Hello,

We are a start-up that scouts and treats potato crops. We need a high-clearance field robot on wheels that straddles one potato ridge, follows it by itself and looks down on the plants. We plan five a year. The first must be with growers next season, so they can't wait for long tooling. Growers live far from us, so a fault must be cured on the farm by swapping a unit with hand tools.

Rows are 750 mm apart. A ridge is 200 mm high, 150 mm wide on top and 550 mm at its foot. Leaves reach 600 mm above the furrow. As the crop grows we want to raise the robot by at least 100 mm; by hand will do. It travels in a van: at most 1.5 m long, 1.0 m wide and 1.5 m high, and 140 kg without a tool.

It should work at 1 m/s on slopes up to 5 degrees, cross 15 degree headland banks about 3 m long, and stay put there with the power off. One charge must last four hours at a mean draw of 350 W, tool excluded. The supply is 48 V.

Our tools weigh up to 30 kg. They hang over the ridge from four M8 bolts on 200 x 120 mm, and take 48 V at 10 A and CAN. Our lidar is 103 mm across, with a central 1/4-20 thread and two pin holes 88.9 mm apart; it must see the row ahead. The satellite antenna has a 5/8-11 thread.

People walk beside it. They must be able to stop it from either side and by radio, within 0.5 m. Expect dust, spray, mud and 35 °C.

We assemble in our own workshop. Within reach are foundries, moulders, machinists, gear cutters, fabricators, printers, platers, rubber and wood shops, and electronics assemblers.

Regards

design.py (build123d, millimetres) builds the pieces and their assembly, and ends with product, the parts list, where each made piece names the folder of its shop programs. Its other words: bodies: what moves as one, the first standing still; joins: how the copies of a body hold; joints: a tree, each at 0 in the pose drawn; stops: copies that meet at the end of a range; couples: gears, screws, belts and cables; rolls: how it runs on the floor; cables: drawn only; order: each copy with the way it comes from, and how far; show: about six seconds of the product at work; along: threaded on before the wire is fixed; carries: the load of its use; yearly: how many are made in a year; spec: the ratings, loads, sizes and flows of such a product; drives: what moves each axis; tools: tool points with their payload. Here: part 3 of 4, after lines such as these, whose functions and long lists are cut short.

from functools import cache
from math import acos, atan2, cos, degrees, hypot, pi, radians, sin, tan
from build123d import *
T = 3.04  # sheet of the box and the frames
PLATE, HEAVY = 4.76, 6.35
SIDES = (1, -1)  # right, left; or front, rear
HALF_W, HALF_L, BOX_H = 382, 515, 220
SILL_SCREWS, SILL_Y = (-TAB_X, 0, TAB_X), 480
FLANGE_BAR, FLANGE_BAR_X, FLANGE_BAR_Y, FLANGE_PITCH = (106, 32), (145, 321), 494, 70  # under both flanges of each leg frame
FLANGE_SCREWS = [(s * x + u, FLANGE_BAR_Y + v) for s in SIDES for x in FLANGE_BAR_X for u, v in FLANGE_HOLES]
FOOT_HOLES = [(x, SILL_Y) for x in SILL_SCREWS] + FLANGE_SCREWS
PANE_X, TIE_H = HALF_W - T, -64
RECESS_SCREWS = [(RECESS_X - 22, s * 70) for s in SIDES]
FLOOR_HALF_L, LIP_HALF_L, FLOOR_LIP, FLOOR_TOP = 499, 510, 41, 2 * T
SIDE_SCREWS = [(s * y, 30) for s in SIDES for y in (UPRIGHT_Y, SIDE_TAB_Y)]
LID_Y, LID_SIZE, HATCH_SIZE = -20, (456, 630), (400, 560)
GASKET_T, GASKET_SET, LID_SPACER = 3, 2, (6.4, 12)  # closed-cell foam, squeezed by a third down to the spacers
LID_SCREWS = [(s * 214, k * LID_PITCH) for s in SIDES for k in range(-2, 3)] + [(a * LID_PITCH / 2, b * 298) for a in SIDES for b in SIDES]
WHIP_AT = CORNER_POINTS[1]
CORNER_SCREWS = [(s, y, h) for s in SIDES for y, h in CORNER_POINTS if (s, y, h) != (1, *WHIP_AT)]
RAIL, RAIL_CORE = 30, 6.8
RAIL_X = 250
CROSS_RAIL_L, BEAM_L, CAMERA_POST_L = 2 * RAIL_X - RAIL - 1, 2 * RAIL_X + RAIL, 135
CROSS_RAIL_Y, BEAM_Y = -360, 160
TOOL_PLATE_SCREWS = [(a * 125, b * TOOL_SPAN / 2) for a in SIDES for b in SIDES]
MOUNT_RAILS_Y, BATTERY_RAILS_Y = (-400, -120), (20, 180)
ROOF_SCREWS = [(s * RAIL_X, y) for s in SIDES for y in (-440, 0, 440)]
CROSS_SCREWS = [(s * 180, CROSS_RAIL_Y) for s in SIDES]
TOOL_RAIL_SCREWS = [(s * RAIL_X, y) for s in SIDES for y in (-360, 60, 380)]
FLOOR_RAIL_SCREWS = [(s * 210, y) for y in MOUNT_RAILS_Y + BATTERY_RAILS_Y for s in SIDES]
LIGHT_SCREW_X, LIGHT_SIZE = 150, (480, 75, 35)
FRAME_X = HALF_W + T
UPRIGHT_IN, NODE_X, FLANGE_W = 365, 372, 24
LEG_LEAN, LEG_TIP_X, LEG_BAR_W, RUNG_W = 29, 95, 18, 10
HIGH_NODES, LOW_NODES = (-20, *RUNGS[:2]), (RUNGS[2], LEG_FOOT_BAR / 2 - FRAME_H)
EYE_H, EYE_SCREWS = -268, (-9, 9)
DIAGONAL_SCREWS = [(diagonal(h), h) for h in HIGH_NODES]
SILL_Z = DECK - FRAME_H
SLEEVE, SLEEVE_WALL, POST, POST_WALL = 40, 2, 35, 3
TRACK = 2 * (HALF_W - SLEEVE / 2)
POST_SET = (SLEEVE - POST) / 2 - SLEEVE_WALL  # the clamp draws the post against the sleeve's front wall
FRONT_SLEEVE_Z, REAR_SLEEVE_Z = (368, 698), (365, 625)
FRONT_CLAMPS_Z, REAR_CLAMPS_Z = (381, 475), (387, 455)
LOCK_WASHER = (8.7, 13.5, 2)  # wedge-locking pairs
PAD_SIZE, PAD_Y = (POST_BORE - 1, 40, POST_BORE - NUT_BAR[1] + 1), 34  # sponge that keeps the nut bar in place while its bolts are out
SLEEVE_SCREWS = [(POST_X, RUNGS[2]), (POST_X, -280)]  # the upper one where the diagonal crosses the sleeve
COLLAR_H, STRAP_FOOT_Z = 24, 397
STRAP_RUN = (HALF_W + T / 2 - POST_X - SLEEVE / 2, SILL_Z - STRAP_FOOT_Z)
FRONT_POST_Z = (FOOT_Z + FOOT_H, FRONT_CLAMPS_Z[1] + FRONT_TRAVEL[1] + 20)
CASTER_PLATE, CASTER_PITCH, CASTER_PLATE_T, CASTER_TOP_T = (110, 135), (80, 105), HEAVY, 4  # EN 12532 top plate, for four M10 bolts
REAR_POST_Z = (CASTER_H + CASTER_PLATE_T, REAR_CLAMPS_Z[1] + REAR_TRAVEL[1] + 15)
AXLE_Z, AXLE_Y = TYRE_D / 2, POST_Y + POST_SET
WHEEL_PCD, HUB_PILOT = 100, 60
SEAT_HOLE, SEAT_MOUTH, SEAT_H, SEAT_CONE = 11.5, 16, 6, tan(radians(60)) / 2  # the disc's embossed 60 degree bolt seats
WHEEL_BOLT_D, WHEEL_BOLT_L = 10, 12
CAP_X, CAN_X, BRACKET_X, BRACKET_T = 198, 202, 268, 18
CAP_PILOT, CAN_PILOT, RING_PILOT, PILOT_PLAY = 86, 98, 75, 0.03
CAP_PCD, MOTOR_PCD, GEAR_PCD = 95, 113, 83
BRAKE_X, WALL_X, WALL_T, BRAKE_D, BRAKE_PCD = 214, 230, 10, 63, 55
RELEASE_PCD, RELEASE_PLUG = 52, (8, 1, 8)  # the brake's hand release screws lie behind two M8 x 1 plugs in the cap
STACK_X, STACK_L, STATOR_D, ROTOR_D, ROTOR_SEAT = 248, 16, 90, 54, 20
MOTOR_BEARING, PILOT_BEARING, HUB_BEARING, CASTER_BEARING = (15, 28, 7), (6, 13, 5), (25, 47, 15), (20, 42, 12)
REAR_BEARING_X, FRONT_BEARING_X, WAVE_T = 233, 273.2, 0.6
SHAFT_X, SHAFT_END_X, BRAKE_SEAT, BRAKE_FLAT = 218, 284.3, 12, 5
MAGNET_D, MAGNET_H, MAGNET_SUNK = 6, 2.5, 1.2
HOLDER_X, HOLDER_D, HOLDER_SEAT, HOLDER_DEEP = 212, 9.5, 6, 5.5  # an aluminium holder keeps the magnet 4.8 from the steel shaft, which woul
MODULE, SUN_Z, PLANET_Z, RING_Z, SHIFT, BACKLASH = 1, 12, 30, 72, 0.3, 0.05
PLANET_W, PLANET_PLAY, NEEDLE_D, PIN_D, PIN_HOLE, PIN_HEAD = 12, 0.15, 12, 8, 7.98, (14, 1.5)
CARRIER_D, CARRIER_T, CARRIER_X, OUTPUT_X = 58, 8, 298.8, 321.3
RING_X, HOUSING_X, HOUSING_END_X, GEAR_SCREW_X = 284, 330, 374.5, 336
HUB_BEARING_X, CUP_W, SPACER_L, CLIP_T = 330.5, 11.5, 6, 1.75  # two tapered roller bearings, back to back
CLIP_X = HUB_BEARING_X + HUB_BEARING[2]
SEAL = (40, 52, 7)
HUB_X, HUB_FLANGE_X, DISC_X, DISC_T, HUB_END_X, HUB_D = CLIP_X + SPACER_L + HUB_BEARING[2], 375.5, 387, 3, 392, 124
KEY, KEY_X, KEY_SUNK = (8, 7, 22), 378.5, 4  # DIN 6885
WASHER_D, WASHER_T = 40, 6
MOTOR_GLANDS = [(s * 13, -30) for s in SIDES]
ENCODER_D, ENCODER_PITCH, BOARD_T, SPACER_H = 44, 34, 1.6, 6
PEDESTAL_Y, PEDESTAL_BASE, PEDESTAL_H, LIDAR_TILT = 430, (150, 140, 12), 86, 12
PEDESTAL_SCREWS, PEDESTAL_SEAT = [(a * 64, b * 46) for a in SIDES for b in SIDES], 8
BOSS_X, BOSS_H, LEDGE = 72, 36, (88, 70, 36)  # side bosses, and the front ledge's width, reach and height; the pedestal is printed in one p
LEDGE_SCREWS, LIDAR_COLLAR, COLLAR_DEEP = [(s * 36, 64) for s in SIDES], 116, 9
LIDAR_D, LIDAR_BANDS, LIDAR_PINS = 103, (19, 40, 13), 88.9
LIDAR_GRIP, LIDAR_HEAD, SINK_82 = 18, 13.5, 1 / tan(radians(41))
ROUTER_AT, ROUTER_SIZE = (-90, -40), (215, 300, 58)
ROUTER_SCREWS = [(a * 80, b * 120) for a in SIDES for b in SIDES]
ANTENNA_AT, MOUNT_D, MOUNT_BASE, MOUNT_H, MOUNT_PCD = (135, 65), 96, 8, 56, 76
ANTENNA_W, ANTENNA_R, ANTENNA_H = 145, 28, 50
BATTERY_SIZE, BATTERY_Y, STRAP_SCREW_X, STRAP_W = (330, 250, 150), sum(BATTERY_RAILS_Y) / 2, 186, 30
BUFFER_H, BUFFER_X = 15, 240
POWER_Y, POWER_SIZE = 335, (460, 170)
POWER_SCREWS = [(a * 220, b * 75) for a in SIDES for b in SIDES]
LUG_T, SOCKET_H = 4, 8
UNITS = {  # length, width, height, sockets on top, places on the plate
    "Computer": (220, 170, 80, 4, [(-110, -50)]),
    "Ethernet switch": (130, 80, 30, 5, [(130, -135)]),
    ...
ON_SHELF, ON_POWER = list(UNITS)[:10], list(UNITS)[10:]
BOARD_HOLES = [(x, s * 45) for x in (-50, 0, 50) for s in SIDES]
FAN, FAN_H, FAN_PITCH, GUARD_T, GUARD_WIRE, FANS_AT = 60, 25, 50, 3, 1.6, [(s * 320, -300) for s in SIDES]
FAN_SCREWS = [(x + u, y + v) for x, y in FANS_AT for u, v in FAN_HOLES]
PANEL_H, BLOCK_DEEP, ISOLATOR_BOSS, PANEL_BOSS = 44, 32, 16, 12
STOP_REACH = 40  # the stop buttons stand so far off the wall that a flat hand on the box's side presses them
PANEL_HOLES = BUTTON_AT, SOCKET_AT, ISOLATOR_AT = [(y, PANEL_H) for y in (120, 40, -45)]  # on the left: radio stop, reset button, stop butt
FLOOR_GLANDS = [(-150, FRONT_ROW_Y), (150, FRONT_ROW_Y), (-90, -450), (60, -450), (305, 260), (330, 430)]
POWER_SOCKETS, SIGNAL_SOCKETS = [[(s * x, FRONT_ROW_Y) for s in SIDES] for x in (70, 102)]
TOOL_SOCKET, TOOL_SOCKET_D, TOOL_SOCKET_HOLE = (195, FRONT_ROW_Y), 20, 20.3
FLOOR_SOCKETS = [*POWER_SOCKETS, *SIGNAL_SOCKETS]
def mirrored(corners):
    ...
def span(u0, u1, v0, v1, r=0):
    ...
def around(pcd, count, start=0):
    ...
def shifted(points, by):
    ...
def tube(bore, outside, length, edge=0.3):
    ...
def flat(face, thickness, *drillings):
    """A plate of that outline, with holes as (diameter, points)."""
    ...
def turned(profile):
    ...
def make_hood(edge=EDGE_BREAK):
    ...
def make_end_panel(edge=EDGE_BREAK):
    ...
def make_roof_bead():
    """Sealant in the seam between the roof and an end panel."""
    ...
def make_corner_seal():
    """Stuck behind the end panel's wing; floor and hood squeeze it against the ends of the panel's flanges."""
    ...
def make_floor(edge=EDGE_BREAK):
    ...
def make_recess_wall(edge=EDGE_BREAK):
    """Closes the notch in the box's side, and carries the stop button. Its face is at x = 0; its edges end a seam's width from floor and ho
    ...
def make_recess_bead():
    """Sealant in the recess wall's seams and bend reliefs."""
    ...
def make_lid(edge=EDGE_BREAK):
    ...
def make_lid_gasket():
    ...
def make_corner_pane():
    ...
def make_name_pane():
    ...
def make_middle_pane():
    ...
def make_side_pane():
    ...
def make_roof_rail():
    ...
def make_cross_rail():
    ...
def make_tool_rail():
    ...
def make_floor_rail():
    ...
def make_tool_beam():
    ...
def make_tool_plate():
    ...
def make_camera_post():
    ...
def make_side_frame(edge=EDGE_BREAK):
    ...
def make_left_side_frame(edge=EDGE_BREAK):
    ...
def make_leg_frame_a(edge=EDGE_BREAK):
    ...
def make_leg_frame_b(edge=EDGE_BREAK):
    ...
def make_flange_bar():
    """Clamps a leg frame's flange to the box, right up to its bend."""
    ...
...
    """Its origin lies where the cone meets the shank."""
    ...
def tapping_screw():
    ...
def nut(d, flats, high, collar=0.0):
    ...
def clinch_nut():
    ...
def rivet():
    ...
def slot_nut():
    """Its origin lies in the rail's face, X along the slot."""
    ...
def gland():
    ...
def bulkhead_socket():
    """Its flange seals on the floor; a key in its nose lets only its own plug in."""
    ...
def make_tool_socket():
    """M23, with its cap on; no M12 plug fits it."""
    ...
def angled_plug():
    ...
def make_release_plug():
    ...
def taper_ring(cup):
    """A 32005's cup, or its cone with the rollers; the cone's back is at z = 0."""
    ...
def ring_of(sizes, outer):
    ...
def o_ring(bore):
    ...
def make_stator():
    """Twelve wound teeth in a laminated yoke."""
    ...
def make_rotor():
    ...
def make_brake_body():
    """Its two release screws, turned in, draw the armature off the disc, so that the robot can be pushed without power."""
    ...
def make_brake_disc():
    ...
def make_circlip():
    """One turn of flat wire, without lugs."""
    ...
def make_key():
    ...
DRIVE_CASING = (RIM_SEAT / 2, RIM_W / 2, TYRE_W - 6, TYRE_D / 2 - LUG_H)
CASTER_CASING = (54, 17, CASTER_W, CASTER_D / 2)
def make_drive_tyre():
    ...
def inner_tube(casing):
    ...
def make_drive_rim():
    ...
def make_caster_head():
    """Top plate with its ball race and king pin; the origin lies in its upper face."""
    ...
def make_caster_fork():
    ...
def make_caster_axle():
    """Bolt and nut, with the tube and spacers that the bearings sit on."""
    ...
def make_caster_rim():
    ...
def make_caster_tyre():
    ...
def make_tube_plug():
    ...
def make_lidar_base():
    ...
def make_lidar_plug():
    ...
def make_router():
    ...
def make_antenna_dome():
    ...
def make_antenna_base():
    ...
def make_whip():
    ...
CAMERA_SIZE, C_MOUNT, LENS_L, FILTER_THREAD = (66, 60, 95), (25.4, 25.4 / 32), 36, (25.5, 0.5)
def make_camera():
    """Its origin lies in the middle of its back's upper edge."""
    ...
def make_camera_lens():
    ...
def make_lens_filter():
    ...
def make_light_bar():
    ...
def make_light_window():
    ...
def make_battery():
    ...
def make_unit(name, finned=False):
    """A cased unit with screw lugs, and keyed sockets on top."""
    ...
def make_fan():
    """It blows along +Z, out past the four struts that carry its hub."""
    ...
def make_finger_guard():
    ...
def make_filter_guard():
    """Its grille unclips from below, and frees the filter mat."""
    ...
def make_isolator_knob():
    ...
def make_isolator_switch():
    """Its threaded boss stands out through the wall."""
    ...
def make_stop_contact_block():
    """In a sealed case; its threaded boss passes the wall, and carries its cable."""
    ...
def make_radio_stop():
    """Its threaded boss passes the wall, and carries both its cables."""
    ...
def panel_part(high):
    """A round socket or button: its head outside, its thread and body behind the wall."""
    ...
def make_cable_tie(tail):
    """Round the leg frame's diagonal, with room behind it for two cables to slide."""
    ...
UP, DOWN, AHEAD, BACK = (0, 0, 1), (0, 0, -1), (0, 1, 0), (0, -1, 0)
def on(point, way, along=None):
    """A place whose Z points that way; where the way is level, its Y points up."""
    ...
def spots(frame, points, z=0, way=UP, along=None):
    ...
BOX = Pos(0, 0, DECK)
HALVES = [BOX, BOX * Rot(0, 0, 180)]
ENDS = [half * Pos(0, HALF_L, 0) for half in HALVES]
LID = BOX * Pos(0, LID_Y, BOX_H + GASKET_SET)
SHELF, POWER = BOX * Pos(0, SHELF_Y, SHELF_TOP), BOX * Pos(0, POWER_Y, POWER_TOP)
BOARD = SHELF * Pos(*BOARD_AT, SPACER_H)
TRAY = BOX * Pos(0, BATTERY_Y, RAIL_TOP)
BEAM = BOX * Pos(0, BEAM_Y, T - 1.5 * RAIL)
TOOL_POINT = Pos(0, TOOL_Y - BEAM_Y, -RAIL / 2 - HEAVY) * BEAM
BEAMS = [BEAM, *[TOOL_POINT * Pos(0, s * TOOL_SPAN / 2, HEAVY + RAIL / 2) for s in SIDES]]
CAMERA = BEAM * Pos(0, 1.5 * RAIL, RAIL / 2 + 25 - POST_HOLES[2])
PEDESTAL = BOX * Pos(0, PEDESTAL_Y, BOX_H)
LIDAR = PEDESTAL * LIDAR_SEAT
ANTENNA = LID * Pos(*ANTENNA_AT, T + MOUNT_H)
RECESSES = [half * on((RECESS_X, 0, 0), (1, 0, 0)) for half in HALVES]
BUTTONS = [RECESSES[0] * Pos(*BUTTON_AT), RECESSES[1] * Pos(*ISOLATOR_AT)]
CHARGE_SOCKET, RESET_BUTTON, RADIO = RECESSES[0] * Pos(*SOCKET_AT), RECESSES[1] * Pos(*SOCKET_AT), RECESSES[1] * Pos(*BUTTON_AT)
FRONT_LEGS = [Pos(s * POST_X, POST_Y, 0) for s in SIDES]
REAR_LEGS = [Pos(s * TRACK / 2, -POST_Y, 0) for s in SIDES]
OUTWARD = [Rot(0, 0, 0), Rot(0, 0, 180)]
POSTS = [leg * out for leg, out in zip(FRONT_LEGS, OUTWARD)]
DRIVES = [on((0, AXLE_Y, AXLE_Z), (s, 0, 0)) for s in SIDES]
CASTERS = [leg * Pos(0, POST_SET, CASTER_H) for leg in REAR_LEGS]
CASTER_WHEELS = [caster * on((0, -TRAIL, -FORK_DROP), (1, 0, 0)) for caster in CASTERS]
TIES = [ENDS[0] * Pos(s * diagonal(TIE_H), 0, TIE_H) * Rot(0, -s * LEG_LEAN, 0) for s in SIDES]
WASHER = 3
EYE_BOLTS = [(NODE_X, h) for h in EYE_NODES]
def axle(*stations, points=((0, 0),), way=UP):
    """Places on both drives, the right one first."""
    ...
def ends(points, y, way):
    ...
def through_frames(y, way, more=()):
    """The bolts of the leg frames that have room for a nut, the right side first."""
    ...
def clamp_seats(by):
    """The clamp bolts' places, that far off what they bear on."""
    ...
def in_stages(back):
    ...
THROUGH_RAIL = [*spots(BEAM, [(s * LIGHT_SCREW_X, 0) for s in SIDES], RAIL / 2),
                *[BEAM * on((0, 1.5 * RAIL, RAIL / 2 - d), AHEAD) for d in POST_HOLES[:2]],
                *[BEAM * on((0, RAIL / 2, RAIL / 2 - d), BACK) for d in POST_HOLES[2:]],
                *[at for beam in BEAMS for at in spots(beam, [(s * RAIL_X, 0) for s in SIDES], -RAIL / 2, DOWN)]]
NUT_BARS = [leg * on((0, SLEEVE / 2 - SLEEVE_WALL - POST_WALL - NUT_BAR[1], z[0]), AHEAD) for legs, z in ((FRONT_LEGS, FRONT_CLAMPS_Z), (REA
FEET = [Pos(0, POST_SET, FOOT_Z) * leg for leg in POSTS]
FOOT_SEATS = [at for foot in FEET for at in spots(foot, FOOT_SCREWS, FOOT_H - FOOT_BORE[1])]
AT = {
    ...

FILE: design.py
    "Floor nut": [*[at for half in HALVES for at in spots(half, FOOT_HOLES, FLOOR_TOP)],
                  *[half * on((HALF_W - 2 * T, y, h), (-1, 0, 0)) for half in HALVES for y, h in SIDE_SCREWS]],
    "Sill screw": [at for half in HALVES for at in spots(half, [(x, SILL_Y) for x in SILL_SCREWS], 0, DOWN)],
    "Flange bar": [half * Pos(s * x, FLANGE_BAR_Y, -T - HEAVY) for half in HALVES for s in SIDES for x in FLANGE_BAR_X],
    "Flange screw": [at for half in HALVES for at in spots(half, FLANGE_SCREWS, -T - HEAVY, DOWN)],
    "Side screw": [half * on((FRAME_X, y, h), (1, 0, 0)) for half in HALVES for y, h in SIDE_SCREWS],
    "Recess nut": [at for half in HALVES for at in spots(half, RECESS_SCREWS, FLOOR_TOP + T)],
    "Recess screw": [at for half in HALVES for at in spots(half, RECESS_SCREWS, T, DOWN)],
    "Hood nut": spots(BOX, shifted(LID_SCREWS, (0, LID_Y)) + shifted(PEDESTAL_SCREWS, (0, PEDESTAL_Y)), BOX_H - T, DOWN)
    + [BOX * on((s * PANE_X, y, h), (-s, 0, 0)) for s, y, h in CORNER_SCREWS],
    "Corner screw": [BOX * on((s * HALF_W, y, h), (s, 0, 0)) for s, y, h in CORNER_SCREWS],
    "Lid screw": spots(LID, LID_SCREWS, T), "Lid spacer": spots(LID, LID_SCREWS, -GASKET_SET),
    "Roof rail": spots(BOX, [(s * RAIL_X, 0) for s in SIDES], BOX_H + RAIL / 2, UP, AHEAD), "Cross rail": [BOX * Pos(0, CROSS_RAIL_Y, BOX_H + RAIL / 2)],
    "Tool rail": spots(BOX, [(s * RAIL_X, 0) for s in SIDES], T - RAIL / 2, UP, AHEAD),
    "Floor rail": spots(BOX, [(0, y) for y in MOUNT_RAILS_Y + BATTERY_RAILS_Y], FLOOR_TOP + RAIL / 2),
    "Roof slot nut": spots(BOX, ROOF_SCREWS, BOX_H, DOWN, AHEAD) + spots(BOX, CROSS_SCREWS, BOX_H, DOWN),
    "Roof screw, thread lock": spots(BOX, ROOF_SCREWS + CROSS_SCREWS, BOX_H - T, DOWN),
    "Tool slot nut": spots(BOX, TOOL_RAIL_SCREWS, T, UP, AHEAD) + [beam * on((s * RAIL_X, 0, RAIL / 2), DOWN, AHEAD) for s in SIDES for beam in BEAMS],
    "Floor slot nut": spots(BOX, FLOOR_RAIL_SCREWS, FLOOR_TOP, DOWN) + spots(SHELF, BUFFERS, -PLATE - BUFFER_H) + spots(TRAY, STRAP_SCREWS),
    "Rail screw, thread lock": spots(BOX, TOOL_RAIL_SCREWS, FLOOR_TOP) + spots(BOX, FLOOR_RAIL_SCREWS, T, DOWN),
    "Tool beam": BEAMS, "Camera post": [BEAM * on((0, RAIL, RAIL / 2 - CAMERA_POST_L / 2), AHEAD, UP)],
    "Beam slot nut": [BEAM * on((0, RAIL / 2, 0), AHEAD), *spots(TOOL_POINT, TOOL_PLATE_SCREWS, HEAVY, DOWN)],
    "Tool plate": [TOOL_POINT], "Tool plate screw, thread lock": spots(TOOL_POINT, TOOL_PLATE_SCREWS, 0, DOWN),
    "Beam washer": THROUGH_RAIL, "Beam screw": [at * Pos(0, 0, WASHER) for at in THROUGH_RAIL],
    "Light bar": [BEAM * Pos(0, 0, -RAIL / 2)], "Light window": [BEAM * Pos(0, 0, -RAIL / 2 - LIGHT_SIZE[2])],
    "Camera": [CAMERA], "Camera lens": [CAMERA * on((0, CAMERA_SIZE[1] / 2, -CAMERA_SIZE[2]), DOWN)], "Lens filter": [CAMERA * on((0, CAMERA_SIZE[1] / 2, -CAMERA_SIZE[2] - LENS_L), DOWN)],
    "Side frame": [HALVES[0] * Pos(HALF_W, 0, 0)], "Left side frame": [HALVES[1] * Pos(HALF_W, 0, 0)], "Leg frame A": ENDS, "Leg frame B": ENDS,
    "Frame screw": through_frames(T, AHEAD), "Frame nut": through_frames(-T, BACK, EYE_BOLTS),
    **{name: [end * on((s * x, -HEAVY * (s > 0), h), (0, s, 0), (s * sin(radians(LEG_LEAN)), 0, -cos(radians(LEG_LEAN)))) for s in SIDES for x, h in DIAGONAL_SCREWS[:1]]
       for name, end in zip(("Diagonal bar", "Rear diagonal bar"), ENDS)},
    "Diagonal screw, thread lock": ends(mirrored(DIAGONAL_SCREWS), T, AHEAD),
    "Sleeve screw, thread lock": [*ends(mirrored(SLEEVE_SCREWS), T, AHEAD)[:4], *ends(mirrored([(NODE_X, h) for h in LOW_NODES]), T, AHEAD)[4:]],
    "Lashing eye": [end * Pos(s * NODE_X, T, EYE_H) * Rot(0, 90 - 90 * s, 0) for end in ENDS for s in SIDES],
    "Eye screw": ends(mirrored(EYE_BOLTS), T + PLATE, AHEAD),
    "Front sleeve": [leg * Pos(0, 0, FRONT_SLEEVE_Z[0]) for leg in FRONT_LEGS], "Rear sleeve": [leg * Pos(0, 0, REAR_SLEEVE_Z[0]) for leg in REAR_LEGS],
    "Front post": [leg * Pos(0, POST_SET, FRONT_POST_Z[0]) for leg in FRONT_LEGS], "Rear post": [leg * Pos(0, POST_SET, REAR_POST_Z[0]) for leg in REAR_LEGS],
    "Tube plug": [leg * Pos(0, 0, z[1]) for legs, z in ((FRONT_LEGS, FRONT_SLEEVE_Z), (REAR_LEGS, REAR_SLEEVE_Z)) for leg in legs],
    "Nut bar": NUT_BARS, "Nut bar pad": [bar * on((0, PAD_Y, 0), DOWN) for bar in NUT_BARS],
    "Clamp washer": clamp_seats(0), "Clamp bolt": clamp_seats(LOCK_WASHER[2]),
    **{name: [leg * on((0, way * (SLEEVE + t) / 2 + s * t / 2, SILL_Z), (0, -s, 0)) for leg, s in zip(FRONT_LEGS, SIDES)] for name, way, t in (("Gusset", 1, T), ("Rear gusset", -1, HEAVY))},
    "Sill doubler": [on((x, 0, SILL_Z), (1, 0, 0)) for x in (HALF_W - HEAVY, -HALF_W)], "Rear doubler": [on((x, 0, SILL_Z), (-1, 0, 0)) for x in (HALF_W, HEAVY - HALF_W)],
    "Brace": [leg * on((0, y, FRONT_CLAMPS_Z[1]), BACK) for leg in POSTS for y in (SLEEVE / 2 + T, -SLEEVE / 2)],
    "Strap": [leg * Pos(SLEEVE / 2, 0, STRAP_FOOT_Z) * Rot(0, -degrees(atan2(STRAP_RUN[1], STRAP_RUN[0])), 0) * Pos(0, 0, -T) for leg in POSTS],
    "Collar": [leg * Pos(0, 0, FRONT_CLAMPS_Z[0]) for leg in POSTS],
    "Knee plate": [leg * Pos(0, -SLEEVE / 2 - HEAVY, SILL_Z + 1.5 * T) * Rot(0, 90 - 90 * s, 0) * Pos(0, 0, -T / 2) for leg, s in zip(FRONT_LEGS, SIDES)],
    "Post foot": FEET, "Foot washer": FOOT_SEATS, "Foot screw": [at * Pos(0, 0, LOCK_WASHER[2]) for at in FOOT_SEATS],
    "Caster plate": CASTERS, "Caster rib": [caster * out * on((POST / 2, T / 2, CASTER_PLATE_T), BACK) for caster, out in zip(CASTERS, OUTWARD)],
    "Caster bolt": [at for caster in CASTERS for at in spots(caster, CASTER_BOLTS, CASTER_PLATE_T)],
    "Caster nut": [at for caster in CASTERS for at in spots(caster, CASTER_BOLTS, -CASTER_TOP_T, DOWN)],
    "Caster head": CASTERS, "Caster fork": CASTERS, "Caster axle": CASTER_WHEELS, "Caster rim": CASTER_WHEELS, "Caster tyre": CASTER_WHEELS, "Caster tube": CASTER_WHEELS,
    **dict.fromkeys(["Caster bearing inner", "Caster bearing outer"], [wheel * Pos(0, 0, z) for wheel in CASTER_WHEELS for z in (18, -30)]),

    "Motor bracket": axle(BRACKET_X), "Motor can": axle(CAN_X), "End cap": axle(CAP_X), "Stator": axle(STACK_X), "Rotor": axle(STACK_X - 1), "Rotor shaft": axle(SHAFT_X),
    "Can O-ring": axle(CAN_X + CAN_GROOVE[1] + SEAL_GROOVE_W / 2), "Cap O-ring": axle(CAP_X + CAP_GROOVE[1] + SEAL_GROOVE_W / 2),
    **dict.fromkeys(["Motor bearing inner", "Motor bearing outer"], axle(REAR_BEARING_X, FRONT_BEARING_X)), "Wave washer": axle(REAR_BEARING_X - WAVE_T),
    "Motor screw": axle(BRACKET_X - CAN_FLANGE_T, points=around(MOTOR_PCD, 6), way=DOWN), "Cap screw": axle(CAP_X, points=around(CAP_PCD, 4, 45), way=DOWN),
    "Brake body": axle(BRAKE_X), "Brake disc": axle(BRAKE_X), "Brake screw": axle(BRAKE_X, points=around(BRAKE_PCD, 3, 90), way=DOWN),
    "Magnet holder": axle(HOLDER_X), "Encoder magnet": axle(HOLDER_X + MAGNET_SUNK - MAGNET_H), "Encoder board": axle(BRAKE_X - SPACER_H - BOARD_T),
    "Encoder spacer": axle(BRAKE_X - SPACER_H, points=around(ENCODER_PITCH, 2)), "Encoder screw": axle(BRAKE_X - SPACER_H - BOARD_T, points=around(ENCODER_PITCH, 2), way=DOWN),
    "Motor gland": axle(CAP_X, points=MOTOR_GLANDS, way=DOWN), "Release plug": axle(CAP_X, points=around(RELEASE_PCD, 2)),
    "Input sun": axle(SHAFT_END_X), "Second sun": axle(CARRIER_X + CARRIER_T), "First carrier": axle(CARRIER_X), "Ring gear": axle(RING_X), "Output shaft": axle(OUTPUT_X),
    "Planet": [at * Rot(0, 0, 180 / PLANET_Z) for at in in_stages(PLANET_W + PLANET_PLAY)], "Needle bush": in_stages(PLANET_W + PLANET_PLAY), "Planet pin": in_stages(PIN_FREE),
    **dict.fromkeys(["Pilot bearing inner", "Pilot bearing outer"], axle(OUTPUT_X)),
    "Output housing": axle(HOUSING_X), "Gear screw": axle(GEAR_SCREW_X, points=around(GEAR_PCD, 6, 30)),
    **dict.fromkeys(["Hub bearing inner", "Hub bearing outer"], [drive * on((0, 0, x), way) for drive in DRIVES for x, way in ((HUB_BEARING_X, UP), (HUB_X, DOWN))]),
    "Inner spacer": axle(CLIP_X), "Outer spacer": axle(CLIP_X + CLIP_T),
    "Circlip": axle(CLIP_X), "Lip seal": axle(HOUSING_END_X - SEAL[2]), "Hub key": [at * Pos(KEY_FLOOR, 0, 0) * Rot(0, 90, 0) for at in axle(KEY_X)],
    "Wheel hub": axle(HUB_X), "Hub washer": axle(HUB_END_X), "Hub screw, thread lock": axle(HUB_END_X + WASHER_T),
    "Wheel bolt": axle(DISC_X + SEAT_H - (SEAT_MOUTH - WHEEL_BOLT_D) * SEAT_CONE, points=around(WHEEL_PCD, 4, 45)),
    "Drive rim": axle(TRACK / 2), "Drive tube": axle(TRACK / 2), "Drive tyre": [on((s * TRACK / 2, AXLE_Y, AXLE_Z), (1, 0, 0)) for s in SIDES],
    "Pedestal": [PEDESTAL], "Pedestal sleeve": spots(PEDESTAL, PEDESTAL_SCREWS), "Pedestal screw": spots(PEDESTAL, PEDESTAL_SCREWS, PEDESTAL_SEAT), "Lidar pin": spots(LIDAR, around(LIDAR_PINS, 2), -6), "Lidar screw": spots(LIDAR, [(0, 0)], -LIDAR_GRIP, DOWN),
    "Boss screw": spots(PEDESTAL, LEDGE_SCREWS, LEDGE[2]) + [PEDESTAL * on((s * BOSS_X, 0, BOSS_H), (s, 0, 0)) for s in SIDES],
    "Lidar base": [LIDAR], "Lidar plug": [LIDAR], "Lidar window": [LIDAR * Pos(0, 0, LIDAR_BANDS[0])], "Lidar cap": [LIDAR * Pos(0, 0, sum(LIDAR_BANDS[:2]))],
    "Router": [LID * Pos(*ROUTER_AT, T)], "Router screw": spots(LID, shifted(ROUTER_SCREWS, ROUTER_AT), 0, DOWN),
    "Antenna mount": [LID * Pos(*ANTENNA_AT, T)], "Antenna base": [ANTENNA], "Antenna dome": [ANTENNA * Pos(0, 0, ANTENNA_H)],
    "Mount screw": spots(LID, shifted(around(MOUNT_PCD, 4, 45), ANTENNA_AT), T + MOUNT_BASE), "Lid nut": spots(LID, shifted(around(MOUNT_PCD, 4, 45), ANTENNA_AT), 0, DOWN),
    "Whip antenna": [BOX * on((HALF_W, *WHIP_AT), (1, 0, 0))], "Whip nut": [BOX * on((HALF_W - T, *WHIP_AT), (-1, 0, 0))],
    "Cable tie": TIES[:1], "Long cable tie": TIES[1:],
    "Battery tray": [TRAY], "Battery pad": spots(TRAY, [(0, y - BATTERY_Y) for y in BATTERY_RAILS_Y], T), "Battery": [TRAY * Pos(0, 0, T + GASKET_SET)],
    "Battery strap": spots(TRAY, [(0, y - BATTERY_Y) for y in BATTERY_RAILS_Y], T), "Strap screw": spots(TRAY, STRAP_SCREWS, 2 * T),
    "Rubber mount": spots(SHELF, BUFFERS, -PLATE - BUFFER_H), "Electronics plate": [SHELF * Pos(0, 0, -PLATE)], "Plate screw, thread lock": spots(SHELF, BUFFERS),
    "Power plate": [POWER * Pos(0, 0, -PLATE)], "Floor screw, thread lock": spots(BOX, shifted(POWER_SCREWS, (0, POWER_Y)), T, DOWN),
    **{name: spots(SHELF if name in ON_SHELF else POWER, UNITS[name][4]) for name in UNITS},
    "Unit screw": spots(SHELF, lug_holes(ON_SHELF), LUG_T) + spots(POWER, lug_holes(ON_POWER), LUG_T),
    "Distribution board": [BOARD], "Board spacer": spots(BOARD, BOARD_HOLES, -SPACER_H), "Board screw": spots(BOARD, BOARD_HOLES, BOARD_T),
    "Filter fan": spots(BOX, FANS_AT[:1], FLOOR_TOP + FAN_H, DOWN) + spots(BOX, FANS_AT[1:], FLOOR_TOP),
    "Finger guard": spots(BOX, FANS_AT, FLOOR_TOP + FAN_H), "Guard screw, thread lock": spots(BOX, FAN_SCREWS, FLOOR_TOP + FAN_H + GUARD_WIRE),
    "Floor gland": spots(BOX, FLOOR_GLANDS, T, DOWN), "Gland nut": spots(BOX, FLOOR_GLANDS, FLOOR_TOP),
    "Filter guard": spots(BOX, FANS_AT, T, DOWN), "Fan screw, thread lock": spots(BOX, FAN_SCREWS, T - GUARD_T, DOWN),
    **dict.fromkeys(["Power socket", "Power plug"], spots(BOX, POWER_SOCKETS, T, DOWN)), **dict.fromkeys(["Signal socket", "Signal plug"], spots(BOX, SIGNAL_SOCKETS, T, DOWN)),
    "Tool socket": spots(BOX, [TOOL_SOCKET], T, DOWN), "Socket nut": spots(BOX, FLOOR_SOCKETS, FLOOR_TOP), "Tool socket nut": spots(BOX, [TOOL_SOCKET], FLOOR_TOP),
    "Stop button": [at * Pos(0, 0, STOP_REACH) for at in BUTTONS], "Stop contact block": BUTTONS,
    "Isolator switch": spots(RECESSES[0], [ISOLATOR_AT], -T), "Isolator nut": spots(RECESSES[0], [ISOLATOR_AT]), "Isolator knob": spots(RECESSES[0], [ISOLATOR_AT], ISOLATOR_BOSS - T),
    "Charging socket": [CHARGE_SOCKET], "Reset button": [RESET_BUTTON], "Radio stop": [RADIO], "Radio stop cap": [RADIO],
    "Ring nut": [at * on((0, 0, -T), DOWN) for at in (CHARGE_SOCKET, RESET_BUTTON, RADIO, *BUTTONS)],
}


def copies(name, shape):
    return [at * shape for at in AT[name]]


if __name__ == "__main__":
    side_pane, name_pane = make_side_pane(), make_name_pane()
    assembly = Compound(children=[
        *copies("Floor", make_floor()),  # Floor
        *copies("Hood", make_hood()),  # Hood
        *copies("End panel", make_end_panel()),  # End panel
        *copies("Lid", make_lid()),  # Lid
        *copies("Lid gasket", make_lid_gasket()),  # Lid gasket
        *copies("Recess wall", make_recess_wall()),  # Recess wall
        *copies("Corner seal", make_corner_seal()),  # Corner seal
        *copies("Corner pane", make_corner_pane()),  # Corner pane
        *copies("Middle pane", make_middle_pane()),  # Middle pane
        *copies("Front name pane", name_pane),  # Front name pane
        *copies("Rear name pane", name_pane),  # Rear name pane
        *copies("Front side pane", side_pane),  # Front side pane
        *copies("Rear side pane", side_pane),  # Rear side pane
        *copies("Roof rail", make_roof_rail()),  # Roof rail
        *copies("Cross rail", make_cross_rail()),  # Cross rail
        *copies("Tool rail", make_tool_rail()),  # Tool rail
        *copies("Floor rail", make_floor_rail()),  # Floor rail
        *copies("Tool beam", make_tool_beam()),  # Tool beam
        *copies("Tool plate", make_tool_plate()),  # Tool plate
        *copies("Camera post", make_camera_post()),  # Camera post
        *copies("Side frame", make_side_frame()),  # Side frame
        *copies("Left side frame", make_left_side_frame()),  # Left side frame
        *copies("Leg frame A", make_leg_frame_a()),  # Leg frame A
        *copies("Leg frame B", make_leg_frame_b()),  # Leg frame B
        *copies("Flange bar", make_flange_bar()),  # Flange bar
        *copies("Diagonal bar", make_diagonal_bar()),  # Diagonal bar
        *copies("Rear diagonal bar", make_rear_diagonal_bar()),  # Rear diagonal bar
        *copies("Lashing eye", make_lashing_eye()),  # Lashing eye
        *copies("Front sleeve", make_front_sleeve()),  # Front sleeve
        *copies("Rear sleeve", make_rear_sleeve()),  # Rear sleeve
        *copies("Front post", make_front_post()),  # Front post
        *copies("Rear post", make_rear_post()),  # Rear post
        *copies("Nut bar", make_nut_bar()),  # Nut bar
        *copies("Gusset", make_gusset()),  # Gusset
        *copies("Rear gusset", make_rear_gusset()),  # Rear gusset
        *copies("Sill doubler", make_sill_doubler()),  # Sill doubler
        *copies("Rear doubler", make_rear_doubler()),  # Rear doubler
        *copies("Brace", make_brace()),  # Brace
        *copies("Strap", make_strap()),  # Strap
        *copies("Collar", make_collar()),  # Collar
        *copies("Knee plate", make_knee_plate()),  # Knee plate
        *copies("Post foot", make_post_foot()),  # Post foot
        *copies("Caster plate", make_caster_plate()),  # Caster plate
        *copies("Caster rib", make_caster_rib()),  # Caster rib
        *copies("Motor bracket", make_motor_bracket()),  # Motor bracket
        *copies("Motor can", make_motor_can()),  # Motor can
        *copies("End cap", make_end_cap()),  # End cap
        *copies("Rotor shaft", make_rotor_shaft()),  # Rotor shaft
        *copies("Magnet holder", make_magnet_holder()),  # Magnet holder
        *copies("Input sun", make_input_sun()),  # Input sun
        *copies("Second sun", make_second_sun()),  # Second sun
        *copies("Planet", make_planet()),  # Planet
        *copies("Planet pin", make_planet_pin()),  # Planet pin
        *copies("First carrier", make_first_carrier()),  # First carrier
        *copies("Ring gear", make_ring_gear()),  # Ring gear
        *copies("Output shaft", make_output_shaft()),  # Output shaft
        *copies("Output housing", make_output_housing()),  # Output housing
        *copies("Inner spacer", make_inner_spacer()),  # Inner spacer
        *copies("Outer spacer", make_outer_spacer()),  # Outer spacer
        *copies("Wheel hub", make_wheel_hub()),  # Wheel hub
        *copies("Hub washer", make_hub_washer()),  # Hub washer
        *copies("Encoder board", make_encoder_board()),  # Encoder board
        *copies("Pedestal", make_pedestal()),  # Pedestal
        *copies("Antenna mount", make_antenna_mount()),  # Antenna mount
        *copies("Battery tray", make_battery_tray()),  # Battery tray
        *copies("Battery pad", make_battery_pad()),  # Battery pad
        *copies("Battery strap", make_battery_strap()),  # Battery strap
        *copies("Electronics plate", make_electronics_plate()),  # Electronics plate
        *copies("Power plate", make_power_plate()),  # Power plate
        *copies("Distribution board", make_distribution_board()),  # Distribution board
        *copies("Stator", make_stator()),  # Stator
        *copies("Rotor", make_rotor()),  # Rotor
        *copies("Brake body", make_brake_body()),  # Brake body
        *copies("Brake disc", make_brake_disc()),  # Brake disc
        *copies("Circlip", make_circlip()),  # Circlip
        *copies("Drive tyre", make_drive_tyre()),  # Drive tyre
        *copies("Drive rim", make_drive_rim()),  # Drive rim
        *copies("Caster head", make_caster_head()),  # Caster head
        *copies("Caster fork", make_caster_fork()),  # Caster fork
        *copies("Caster axle", make_caster_axle()),  # Caster axle
        *copies("Caster rim", make_caster_rim()),  # Caster rim
        *copies("Caster tyre", make_caster_tyre()),  # Caster tyre
        *copies("Tube plug", make_tube_plug()),  # Tube plug
        *copies("Lidar base", make_lidar_base()),  # Lidar base
        *copies("Lidar plug", make_lidar_plug()),  # Lidar plug
        *copies("Router", make_router()),  # Router
        *copies("Antenna dome", make_antenna_dome()),  # Antenna dome
        *copies("Antenna base", make_antenna_base()),  # Antenna base
        *copies("Camera", make_camera()),  # Camera
        *copies("Light bar", make_light_bar()),  # Light bar
        *copies("Light window", make_light_window()),  # Light window
        *copies("Battery", make_battery()),  # Battery
        *copies("Isolator knob", make_isolator_knob()),  # Isolator knob
        *copies("Radio stop", make_radio_stop()),  # Radio stop
        *copies("Radio stop cap", flat(span(-15, 51, 24, 33, 2), 61)),  # Radio stop cap
        *copies("Hub key", make_key()),  # Hub key
        *copies("Whip antenna", make_whip()),  # Whip antenna
        *copies("Filter fan", make_fan()),  # Filter fan
        *copies("Finger guard", make_finger_guard()),  # Finger guard
        *copies("Filter guard", make_filter_guard()),  # Filter guard
        *copies("Roof bead", make_roof_bead()),  # Roof bead
        *copies("Recess bead", make_recess_bead()),  # Recess bead
        *copies("Nut bar pad", flat(centred(PAD_SIZE[:2], 3), PAD_SIZE[2])),  # Nut bar pad
        *copies("Drive tube", inner_tube(DRIVE_CASING)),  # Drive tube
        *copies("Caster tube", inner_tube(CASTER_CASING)),  # Caster tube
        *copies("Lidar window", turned(tube(60, LIDAR_D - 1.5, LIDAR_BANDS[1], 0))),  # Lidar window
        *copies("Lidar cap", turned([(0, 0), (LIDAR_D, 0), (LIDAR_D, LIDAR_BANDS[2], 3), (0, LIDAR_BANDS[2])])),  # Lidar cap
        *copies("Camera lens", make_camera_lens()),  # Camera lens
        *copies("Lens filter", make_lens_filter()),  # Lens filter
        *copies("Stop button", turned([(0, -PANEL_BOSS), (22, -PANEL_BOSS), (22, 0), (29, 0), (29, 16), (40, 18), (40, 30, 4), (0, 31)])),  # Stop button
        *copies("Stop contact block", make_stop_contact_block()),  # Stop contact block
        *copies("Isolator switch", make_isolator_switch()),  # Isolator switch
        *copies("Isolator nut", nut(22, 27, 5)),  # Isolator nut
        *copies("Charging socket", panel_part(18)),  # Charging socket
        *copies("Reset button", panel_part(10)),  # Reset button
        *copies("Ring nut", nut(22, 27, 5)),  # Ring nut
        *copies("Cable tie", make_cable_tie(12)),  # Cable tie
        *copies("Long cable tie", make_cable_tie(95)),  # Long cable tie
        *copies("Rubber mount", turned([(0, -7), (6, -7), (6, 0), (20, 0), (20, BUFFER_H), (6, BUFFER_H), (6, BUFFER_H - 7), (0, BUFFER_H - 7)])),  # Rubber mount
        *copies("Computer", make_unit("Computer", True)),  # Computer
        *copies("Ethernet switch", make_unit("Ethernet switch")),  # Ethernet switch
        *copies("Satellite receiver", make_unit("Satellite receiver")),  # Satellite receiver
        *copies("Converter 24 V", make_unit("Converter 24 V", True)),  # Converter 24 V
        *copies("Converter 12 V", make_unit("Converter 12 V", True)),  # Converter 12 V
        *copies("Safety relay", make_unit("Safety relay")),  # Safety relay
        *copies("Motor controller", make_unit("Motor controller", True)),  # Motor controller
        *copies("Contactor", make_unit("Contactor")),  # Contactor
        *copies("Main fuse", make_unit("Main fuse")),  # Main fuse
        *copies("Charge fuse", make_unit("Charge fuse")),  # Charge fuse
        *copies("Auxiliary fuse", make_unit("Auxiliary fuse")),  # Auxiliary fuse
        *copies("Tool fuse", make_unit("Tool fuse")),  # Tool fuse
        *copies("Minus busbar", make_unit("Minus busbar")),  # Minus busbar
        *copies("Precharge resistor", make_unit("Precharge resistor")),  # Precharge resistor
        *copies("Motor bearing inner", ring_of(MOTOR_BEARING, False)),  # Motor bearing inner
        *copies("Motor bearing outer", ring_of(MOTOR_BEARING, True)),  # Motor bearing outer
        *copies("Pilot bearing inner", ring_of(PILOT_BEARING, False)),  # Pilot bearing inner
        *copies("Pilot bearing outer", ring_of(PILOT_BEARING, True)),  # Pilot bearing outer
        *copies("Hub bearing inner", taper_ring(cup=False)),  # Hub bearing inner
        *copies("Hub bearing outer", taper_ring(cup=True)),  # Hub bearing outer
        *copies("Caster bearing inner", ring_of(CASTER_BEARING, False)),  # Caster bearing inner
        *copies("Caster bearing outer", ring_of(CASTER_BEARING, True)),  # Caster bearing outer
        *copies("Needle bush", turned(tube(PIN_D + 0.04, NEEDLE_D, PLANET_W))),  # Needle bush
        *copies("Wave washer", turned(tube(23, 27.6, WAVE_T, 0))),  # Wave washer
        *copies("Lip seal", turned([(SEAL[0] - 0.4, 1), (43, 1), (43, 5), (49, 5), (49, 0), (SEAL[1], 0), (SEAL[1], SEAL[2]), (41, SEAL[2])])),  # Lip seal
        *copies("Can O-ring", o_ring(CAN_PILOT - 3)),  # Can O-ring
        *copies("Cap O-ring", o_ring(CAP_PILOT - 3)),  # Cap O-ring
        *copies("Encoder magnet", turned([(0, 0), (MAGNET_D, 0, 0.2), (MAGNET_D, MAGNET_H, 0.2), (0, MAGNET_H)])),  # Encoder magnet
        *copies("Encoder spacer", turned(tube(3.2, 6, SPACER_H, 0))),  # Encoder spacer
        *copies("Board spacer", turned(tube(3.2, 6, SPACER_H, 0))),  # Board spacer
        *copies("Motor gland", gland()),  # Motor gland
        *copies("Floor gland", gland()),  # Floor gland
        *copies("Gland nut", nut(12, 15, 3.5)),  # Gland nut
        *copies("Power socket", bulkhead_socket()),  # Power socket
        *copies("Signal socket", bulkhead_socket()),  # Signal socket
        *copies("Tool socket", make_tool_socket()),  # Tool socket
        *copies("Socket nut", nut(16, 19, 3.5)),  # Socket nut
        *copies("Tool socket nut", nut(TOOL_SOCKET_D, 24, 4)),  # Tool socket nut
        *copies("Power plug", angled_plug()),  # Power plug
        *copies("Signal plug", angled_plug()),  # Signal plug
        *copies("Release plug", make_release_plug()),  # Release plug
        *copies("Pane rivet", rivet()),  # Pane rivet
        *copies("Lidar pin", turned([(0, 0), (4, 0, 0.4), (4, 10, 0.4), (0, 10)])),  # Lidar pin
        *copies("Beam washer", turned(tube(6.4, 17, WASHER))),  # Beam washer
        *copies("Clamp washer", turned(tube(*LOCK_WASHER))),  # Clamp washer
        *copies("Foot washer", turned(tube(*LOCK_WASHER))),  # Foot washer
        *copies("Pedestal sleeve", turned([(6.2, 0), (8, 0, 0.3), (8, PEDESTAL_SEAT - 1), (12, PEDESTAL_SEAT - 1), (12, PEDESTAL_SEAT), (6.2, PEDESTAL_SEAT)])),  # Pedestal sleeve
        *copies("Lid spacer", turned(tube(*LID_SPACER, GASKET_SET, 0))),  # Lid spacer
        *copies("Whip nut", nut(6, 10, 3.2)),  # Whip nut
        *copies("Caster nut", nut(10, 16, 8.4, 3)),  # Caster nut
        *copies("Wheel bolt", make_wheel_bolt()),  # Wheel bolt
        *copies("Caster bolt", hex_bolt(10, 22, 16, 6.4)),  # Caster bolt
        *copies("Lidar screw", sunk_screw(6.35, 25.4, LIDAR_HEAD, SINK_82)),  # Lidar screw
        *copies("Hub screw, thread lock", sunk_screw(8, 20, 17.92)),  # Hub screw, thread lock
        *copies("Cap screw", sunk_screw(3, 12, 6.72)),  # Cap screw
        *copies("Panel nut", clinch_nut()),  # Panel nut
        *copies("Floor nut", clinch_nut()),  # Floor nut
        *copies("Recess nut", clinch_nut()),  # Recess nut
        *copies("Hood nut", clinch_nut()),  # Hood nut
        *copies("Lid nut", clinch_nut()),  # Lid nut
        *copies("Roof slot nut", slot_nut()),  # Roof slot nut
        *copies("Tool slot nut", slot_nut()),  # Tool slot nut
        *copies("Floor slot nut", slot_nut()),  # Floor slot nut
        *copies("Beam slot nut", slot_nut()),  # Beam slot nut
        *copies("Ear screw", button_screw(6, 12)),  # Ear screw
        *copies("Tab screw", button_screw(6, 12)),  # Tab screw
        *copies("Sill screw", button_screw(6, 12)),  # Sill screw
        *copies("Recess screw", button_screw(6, 12)),  # Recess screw
        *copies("Lid screw", button_screw(6, 12)),  # Lid screw
        *copies("Strap screw", button_screw(6, 12)),  # Strap screw
        *copies("Tool plate screw, thread lock", button_screw(6, 12)),  # Tool plate screw, thread lock
        *copies("Flange screw", button_screw(6, 20)),  # Flange screw
        *copies("Roof screw, thread lock", button_screw(6, 10)),  # Roof screw, thread lock
        *copies("Rail screw, thread lock", button_screw(6, 10)),  # Rail screw, thread lock
        *copies("Plate screw, thread lock", button_screw(6, 10)),  # Plate screw, thread lock
        *copies("Side screw", button_screw(6, 16)),  # Side screw
        *copies("Pedestal screw", button_screw(6, 16)),  # Pedestal screw
        *copies("Mount screw", button_screw(6, 16)),  # Mount screw
        *copies("Beam screw", button_screw(6, 40)),  # Beam screw
        *copies("Frame screw", button_screw(5, 12)),  # Frame screw
        *copies("Frame nut", flat(centred((9, 9), 1), 4.2, (5, [(0, 0)]))),  # Frame nut
        *copies("Sleeve screw, thread lock", button_screw(5, 8)),  # Sleeve screw, thread lock
        *copies("Eye screw", button_screw(5, 16)),  # Eye screw
        *copies("Diagonal screw, thread lock", button_screw(5, 10)),  # Diagonal screw, thread lock
        *copies("Fan screw, thread lock", button_screw(4, 12)),  # Fan screw, thread lock
        *copies("Guard screw, thread lock", button_screw(4, 8)),  # Guard screw, thread lock
        *copies("Boss screw", tapping_screw()),  # Boss screw
        *copies("Unit screw", button_screw(4, 8)),  # Unit screw
        *copies("Floor screw, thread lock", button_screw(4, 8)),  # Floor screw, thread lock
        *copies("Router screw", button_screw(4, 8)),  # Router screw
        *copies("Encoder screw", button_screw(3, 12)),  # Encoder screw
        *copies("Board screw", button_screw(3, 12)),  # Board screw
        *copies("Clamp bolt", button_screw(8, 20)),  # Clamp bolt
        *copies("Foot screw", cap_screw(8, 25)),  # Foot screw
        *copies("Corner screw", cap_screw(6, 10)),  # Corner screw
        *copies("Motor screw", cap_screw(4, 16)),  # Motor screw
        *copies("Gear screw", cap_screw(5, 60)),  # Gear screw
        *copies("Brake screw", cap_screw(3, 25)),  # Brake screw
    ])


# ---------------------------------------------------------------- product

def names(piece, *numbers):
    return [f"{piece}-{k}" for k in numbers or range(1, len(AT[piece]) + 1)]


def of_side(side, *pieces):
    """The right (0) or left (1) half of each piece's copies."""
    return [name for piece in pieces for name in names(piece)[side * len(AT[piece]) // 2:(side + 1) * len(AT[piece]) // 2]]


def place(name):
    piece, _, number = name.rpartition("-")
    return AT[piece][int(number) - 1]


def point(frame, *local):
    return [round(v, 3) for v in (frame * Pos(*local)).position]


def heading(frame, way=UP):
    return [round(v, 4) + 0.0 for v in (frame * Pos(*way)).position - frame.position]


def put(group, way=None, travel=40):
    return [{"put": [group] if isinstance(group, str) else group, **({"from": list(way), "travel": travel} if way else {})}]


def fit(group, travel=30, way=UP):
    """Steps that bring each copy in along an axis of its own."""
    ways = {}
    for name in group:
        ways.setdefault(tuple(heading(place(name), way)), []).append(name)
    return [step for key, same in ways.items() for step in put(same, key, travel)]


def aside(group, steps, way, travel):
    return [{"group": group, "steps": steps}, *put("@" + group, way, travel)]


def railed(host, nuts, way):
    """A rail gets its slot nuts from one end, and is laid in place."""
    return aside(host.lower(), put(host) + put(nuts, heading(place(host), (1, 0, 0)), 1100), way, 50)


SIDE_NAMES, SIDE_FRAMES = ("right", "left"), ("Side frame-1", "Left side frame-1")
CASTER_PARTS = ("Caster head", "Caster fork", "Caster axle", "Caster rim", "Caster tyre", "Caster tube", "Caster bearing inner", "Caster bearing outer")


def bearing(kind, number):
    return [f"{kind} bearing inner-{number}", f"{kind} bearing outer-{number}"]


def drive_steps(k):
    side, n, mine = SIDE_NAMES[k], k + 1, lambda *pieces: of_side(k, *pieces)
    out, inward = (SIDES[k], 0, 0), (-SIDES[k], 0, 0)

    def planets(stage):
        return [step for m in range(6 * k + 3 * stage + 1, 6 * k + 3 * stage + 4) for step in aside(
            f"planet {m}", put(f"Planet-{m}") + put(f"Needle bush-{m}", inward, 15) + put(f"Planet pin-{m}", inward, 25), inward, 30)]

    rotor = [*put(mine("Rotor shaft")), *put(mine("Rotor"), out, 45), *put(bearing("Motor", 2 * k + 1), inward, 35), *put(bearing("Motor", 2 * k + 2), out, 15),
             *put(mine("Input sun"), out, 12), *put(mine("Magnet holder"), inward, 8), *put(mine("Encoder magnet"), inward, 5)]
    motor = [*put(mine("Motor can")), *put(mine("Can O-ring"), out, 8), *put(mine("Stator"), out, 40), *put(mine("Wave washer"), out, 45), *aside(f"{side} rotor", rotor, out, 70)]
    cap = put(mine("End cap")) + put(mine("Cap O-ring"), out, 8) + fit(mine("Motor gland")) + put(mine("Release plug"), inward, 10)
    carrier = put(mine("First carrier")) + put(mine("Second sun"), out, 12) + planets(0)
    shaft = put(mine("Output shaft")) + put(bearing("Pilot", n), inward, 8) + planets(1)
    output = [*put(mine("Output housing")), *put(mine("Circlip"), out, 30), *put(bearing("Hub", 2 * k + 1), inward, 20), *put(mine("Outer spacer"), out, 30), *put(mine("Inner spacer"), out, 30),
              *put(bearing("Hub", 2 * k + 2), out, 25), *put(mine("Lip seal"), out, 10), *aside(f"{side} shaft", shaft, inward, 70), *fit(mine("Hub key"), 4.5)]
    return [*put(mine("Motor bracket")), *aside(f"{side} motor", motor, inward, 40), *fit(mine("Motor screw")),
            *put(mine("Brake body", "Brake disc"), inward, 35), *fit(mine("Brake screw"), 40), *put(mine("Encoder spacer"), inward, 15), *put(mine("Encoder board"), inward, 15), *fit(mine("Encoder screw")),
            *aside(f"{side} cap", cap, inward, 20), *fit(mine("Cap screw")), *put(mine("Ring gear"), out, 20), *aside(f"{side} carrier", carrier, out, 50),
            *aside(f"{side} output", output, out, 30), *fit(mine("Gear screw"), 100),
            *put(mine("Wheel hub"), out, 30), *put(mine("Hub washer"), out, 10), *fit(mine("Hub screw, thread lock"))]


def weld_nuts(k, on_gusset):
    return [name for name in of_side(k, "Frame nut") if (abs(place(name).position.X) < UPRIGHT_IN) == on_gusset]


def frame_steps(k):
    """One side's weldment, TIG welded in a jig."""
    mine, inward = lambda *pieces: of_side(k, *pieces), (-SIDES[k], 0, 0)
    front, rear = (0, 1) if k == 0 else (1, 0)
    post_unit = [*put(mine("Front sleeve")), *put(mine("Collar"), inward, 50), *put(mine("Strap"), (SIDES[k], 0, 0), 20),
                 *put(mine("Gusset"), AHEAD, 10), *fit(weld_nuts(k, True), 6), *put(mine("Brace")[front], AHEAD, 10), *put(mine("Rear gusset"), BACK, 10), *put(mine("Brace")[rear], BACK, 10),
                 *put(mine("Diagonal bar"), inward, 10)]
    return [*put(SIDE_FRAMES[k]), *fit(weld_nuts(k, False), 6), *put(mine("Rear sleeve", "Sill doubler"), inward, 50), *put(mine("Rear doubler"), inward, 50),
            *aside(f"{SIDE_NAMES[k]} post unit", post_unit, inward, 50), *put(mine("Knee plate"), UP, 20)]


def leg_steps(k):
    side, mine = SIDE_NAMES[k], lambda *pieces: of_side(k, *pieces)

    def nut_bar(n):
        """It is pushed down the post to its setting, where its pad holds it."""
        return aside(f"nut bar {n}", put(f"Nut bar-{n}") + put(f"Nut bar pad-{n}", BACK, 10), UP, 290)

    def clamp(n, aft):
        return [*fit(names("Clamp washer", 2 * n - 1, 2 * n), 5), *fit(names("Clamp bolt", 2 * n - 1, 2 * n)), {"put": [f"Tube plug-{n}"], "path": [[0, 0, 8], [0, aft, 0], [SIDES[k] * 300, 0, 0]]}]

    front = [*put(mine("Post foot")), *put(mine("Front post"), UP, 10), *aside(f"{side} drive", drive_steps(k), DOWN, 10), *fit(mine("Foot washer"), 10), *fit(mine("Foot screw")), *nut_bar(k + 1)]
    rear = [*put(mine("Caster plate")), *put(mine("Rear post"), UP, 10), *put(mine("Caster rib"), (SIDES[k], 0, 0), 10), *put(mine(*CASTER_PARTS), DOWN, 10),
            *[step for lock, bolt, way in zip(mine("Caster nut"), mine("Caster bolt"), 2 * (AHEAD, BACK)) for step in put(lock, way, 30) + fit([bolt])], *nut_bar(k + 3)]
    return [*aside(f"{side} front leg", front, DOWN, 300), *clamp(k + 1, -150), *aside(f"{side} rear leg", rear, DOWN, 280), *clamp(k + 3, 150),
            *put(mine("Drive rim", "Drive tube", "Drive tyre"), (SIDES[k], 0, 0), 110), *fit(mine("Wheel bolt"))]


def end_steps(k):
    inward = (0, -SIDES[k], 0)
    return [*put(f"End panel-{k + 1}"), *fit(of_side(k, "Panel nut")), *put(of_side(k, "Corner pane") + [("Front", "Rear")[k] + " name pane-1"], inward, 10), *fit(of_side(k, "Pane rivet")),
            *put(of_side(k, "Corner seal"), inward, 15)]


def flange_steps(k):
    """One end's flange bars and their screws come in through the side frame's window; the bars slide on over the weld nuts."""
    way_in = [[0, 0, -80], [0, -SIDES[k] * 100, 0], [800, 0, 0]]
    return [{"put": of_side(k, "Flange bar"), "path": [[0, -SIDES[k] * 4, 0], *way_in]}, {"put": of_side(k, "Flange screw"), "path": way_in}]


def recess_steps(k):
    out, inward = (SIDES[k], 0, 0), (-SIDES[k], 0, 0)
    steps = put(f"Recess wall-{k + 1}") + fit(of_side(k, "Recess nut")) + put(f"Stop contact block-{k + 1}", out, 20) + fit([f"Ring nut-{k + 4}"]) + put(f"Stop button-{k + 1}", out, 20)
    if k:
        return steps + put(["Radio stop-1", "Radio stop cap-1"], out, 70) + put("Reset button-1", out, 40) + fit(names("Ring nut", 2, 3), 40)
    return steps + put("Isolator switch-1", inward, 20) + fit(["Isolator nut-1"]) + fit(["Isolator knob-1"]) + put("Charging socket-1", out, 40) + fit(["Ring nut-1"], 40)


def units_on(plate, kinds, screws):
    return put(plate) + put([name for kind in kinds for name in names(kind)], UP, 10) + fit(screws)


SHELF_SCREWS = len(lug_holes(ON_SHELF))

HOOD_STEPS = [
    *put("Hood-1"), *fit(names("Hood nut")), *fit(names("Corner screw")),
    *[step for k in (0, 1) for step in put(of_side(k, "Middle pane", "Front side pane", "Rear side pane"), (-SIDES[k], 0, 0), 10)],
    *[step for k in (1, 2) for step in railed(f"Roof rail-{k}", names("Roof slot nut", 3 * k - 2, 3 * k - 1, 3 * k), UP)], *railed("Cross rail-1", names("Roof slot nut", 7, 8), UP), *fit(names("Roof screw, thread lock")),
    *fit(names("Whip antenna")), *fit(names("Whip nut"), 10)]
TOOL_STEPS = [
    *put("Tool beam-1"), *put("Beam slot nut-1", (1, 0, 0), 300), *put(["Light bar-1", "Light window-1"], DOWN, 10), *put("Camera post-1", AHEAD, 10),
    *fit(names("Beam washer", 1, 2, 3, 4)), *fit(names("Beam screw", 1, 2, 3, 4), 45),
    *put("Camera-1", AHEAD, 10), *fit(["Camera lens-1"]), *fit(["Lens filter-1"]), *fit(names("Beam washer", 5, 6)), *fit(names("Beam screw", 5, 6), 45)]
PLATE_STEPS = [
    *put("Tool plate-1"), *[step for k in (2, 3) for step in railed(f"Tool beam-{k}", names("Beam slot nut", k, k + 2), UP)], *fit(names("Tool plate screw, thread lock"))]
LID_STEPS = [
    *put("Lid-1"), *fit(names("Lid nut")), *put("Router-1", UP, 10), *fit(names("Router screw")), *put("Antenna mount-1", UP, 10), *fit(names("Mount screw"), 18), *put(["Antenna base-1", "Antenna dome-1"], UP, 30)]
LIDAR_STEPS = [*put("Pedestal-1"), *fit(names("Lidar pin")), *fit(names("Pedestal sleeve"), 10), *fit(names("Boss screw"), 14),
               *fit(["Lidar base-1", "Lidar window-1", "Lidar cap-1", "Lidar plug-1"]), *fit(names("Lidar screw"), 100)]
ORDER = [
    *put("Floor-1"), *fit(names("Floor nut")),
    *[step for k in (1, 2) for step in railed(f"Tool rail-{k}", names("Tool slot nut", 3 * k - 2, 3 * k - 1, 3 * k, 3 * k + 4, 3 * k + 5, 3 * k + 6), DOWN)], *fit(names("Rail screw, thread lock")[:6]),
    *[step for k in range(1, 5) for step in railed(f"Floor rail-{k}", names("Floor slot nut", 2 * k - 1, 2 * k, 2 * k + 7, 2 * k + 8), UP)], *fit(names("Rail screw, thread lock")[6:]),
    *fit(names("Floor gland")), *fit(names("Gland nut")), *fit(names("Power socket") + names("Signal socket") + names("Tool socket")), *fit(names("Socket nut") + names("Tool socket nut")),
    *put(names("Filter fan"), UP, 30), *fit(names("Filter guard")), *fit(names("Fan screw, thread lock")), *fit(names("Finger guard")), *fit(names("Guard screw, thread lock")),
    *aside("power plate", units_on("Power plate-1", ON_POWER, names("Unit screw")[SHELF_SCREWS:]), UP, 50),
    *fit(names("Floor screw, thread lock")), *fit(names("Rubber mount")),
    *aside("electronics", units_on("Electronics plate-1", ON_SHELF, names("Unit screw")[:SHELF_SCREWS]) + fit(names("Board spacer")) + fit(names("Distribution board")) + fit(names("Board screw")), UP, 50),
    *fit(names("Plate screw, thread lock")), *put("Battery tray-1", UP, 100), *put(names("Battery pad"), UP, 100),
    *[step for k in (0, 1) for step in aside(f"{SIDE_NAMES[k]} recess", recess_steps(k), UP, 100)], *fit(names("Recess screw")),
    *aside("front end", end_steps(0), AHEAD, 60), *aside("rear end", end_steps(1), BACK, 60), *fit(names("Sill screw")),
    *aside("hood", HOOD_STEPS, UP, 230), *fit(names("Ear screw")), {"put": names("Roof bead") + names("Recess bead"), "in_place": "poured"},
    *[step for k in (0, 1) for step in aside(f"{SIDE_NAMES[k]} frame", frame_steps(k), (SIDES[k], 0, 0), 60)], *fit(names("Side screw")),
    *put(["Leg frame A-1", "Leg frame B-1"], AHEAD, 40), *put(["Leg frame A-2", "Leg frame B-2"], BACK, 40), *fit(names("Tab screw")),
    *flange_steps(0), *flange_steps(1),
    *put(names("Rear diagonal bar"), AHEAD, 10), *fit(names("Diagonal screw, thread lock")),
    *fit(names("Sleeve screw, thread lock")), *fit(names("Frame screw")), *fit(names("Lashing eye"), 30, AHEAD), *fit(names("Eye screw")), *leg_steps(0), *leg_steps(1),
    *aside("tool beam", TOOL_STEPS, DOWN, 20), *aside("tool plate", PLATE_STEPS, DOWN, 20), *fit(names("Beam washer")[6:]), *fit(names("Beam screw")[6:], 45),
    *fit(names("Power plug") + names("Signal plug"), 15),
    {"put": names("Cable tie") + names("Long cable tie"), "in_place": "tied"},
    *aside("lidar", LIDAR_STEPS, UP, 20), *fit(names("Pedestal screw"), 18),
    *put("Battery-1", UP, 200), *put(names("Battery strap"), UP, 200), *fit(names("Strap screw")),
    *put("Lid gasket-1", UP, 20), *fit(names("Lid spacer"), 10), *aside("lid", LID_STEPS, UP, 30), *fit(names("Lid screw"))]

BODIES, JOINTS, COUPLES, STOPS, JOINS, DRIVEN = {"frame": ["Floor-1"]}, [], [], [], [], []


def joint(name, kind, parent, members, at, axis, **more):
    BODIES[name] = members
    JOINTS.append({"name": name, "type": kind, "on": parent, "moves": name, "at": at, "axis": axis, **more})


def join(kind, group, hosts):
    JOINS.extend([name, host, kind] for name, host in zip(group, hosts if len(hosts) > 1 else hosts * len(group)))
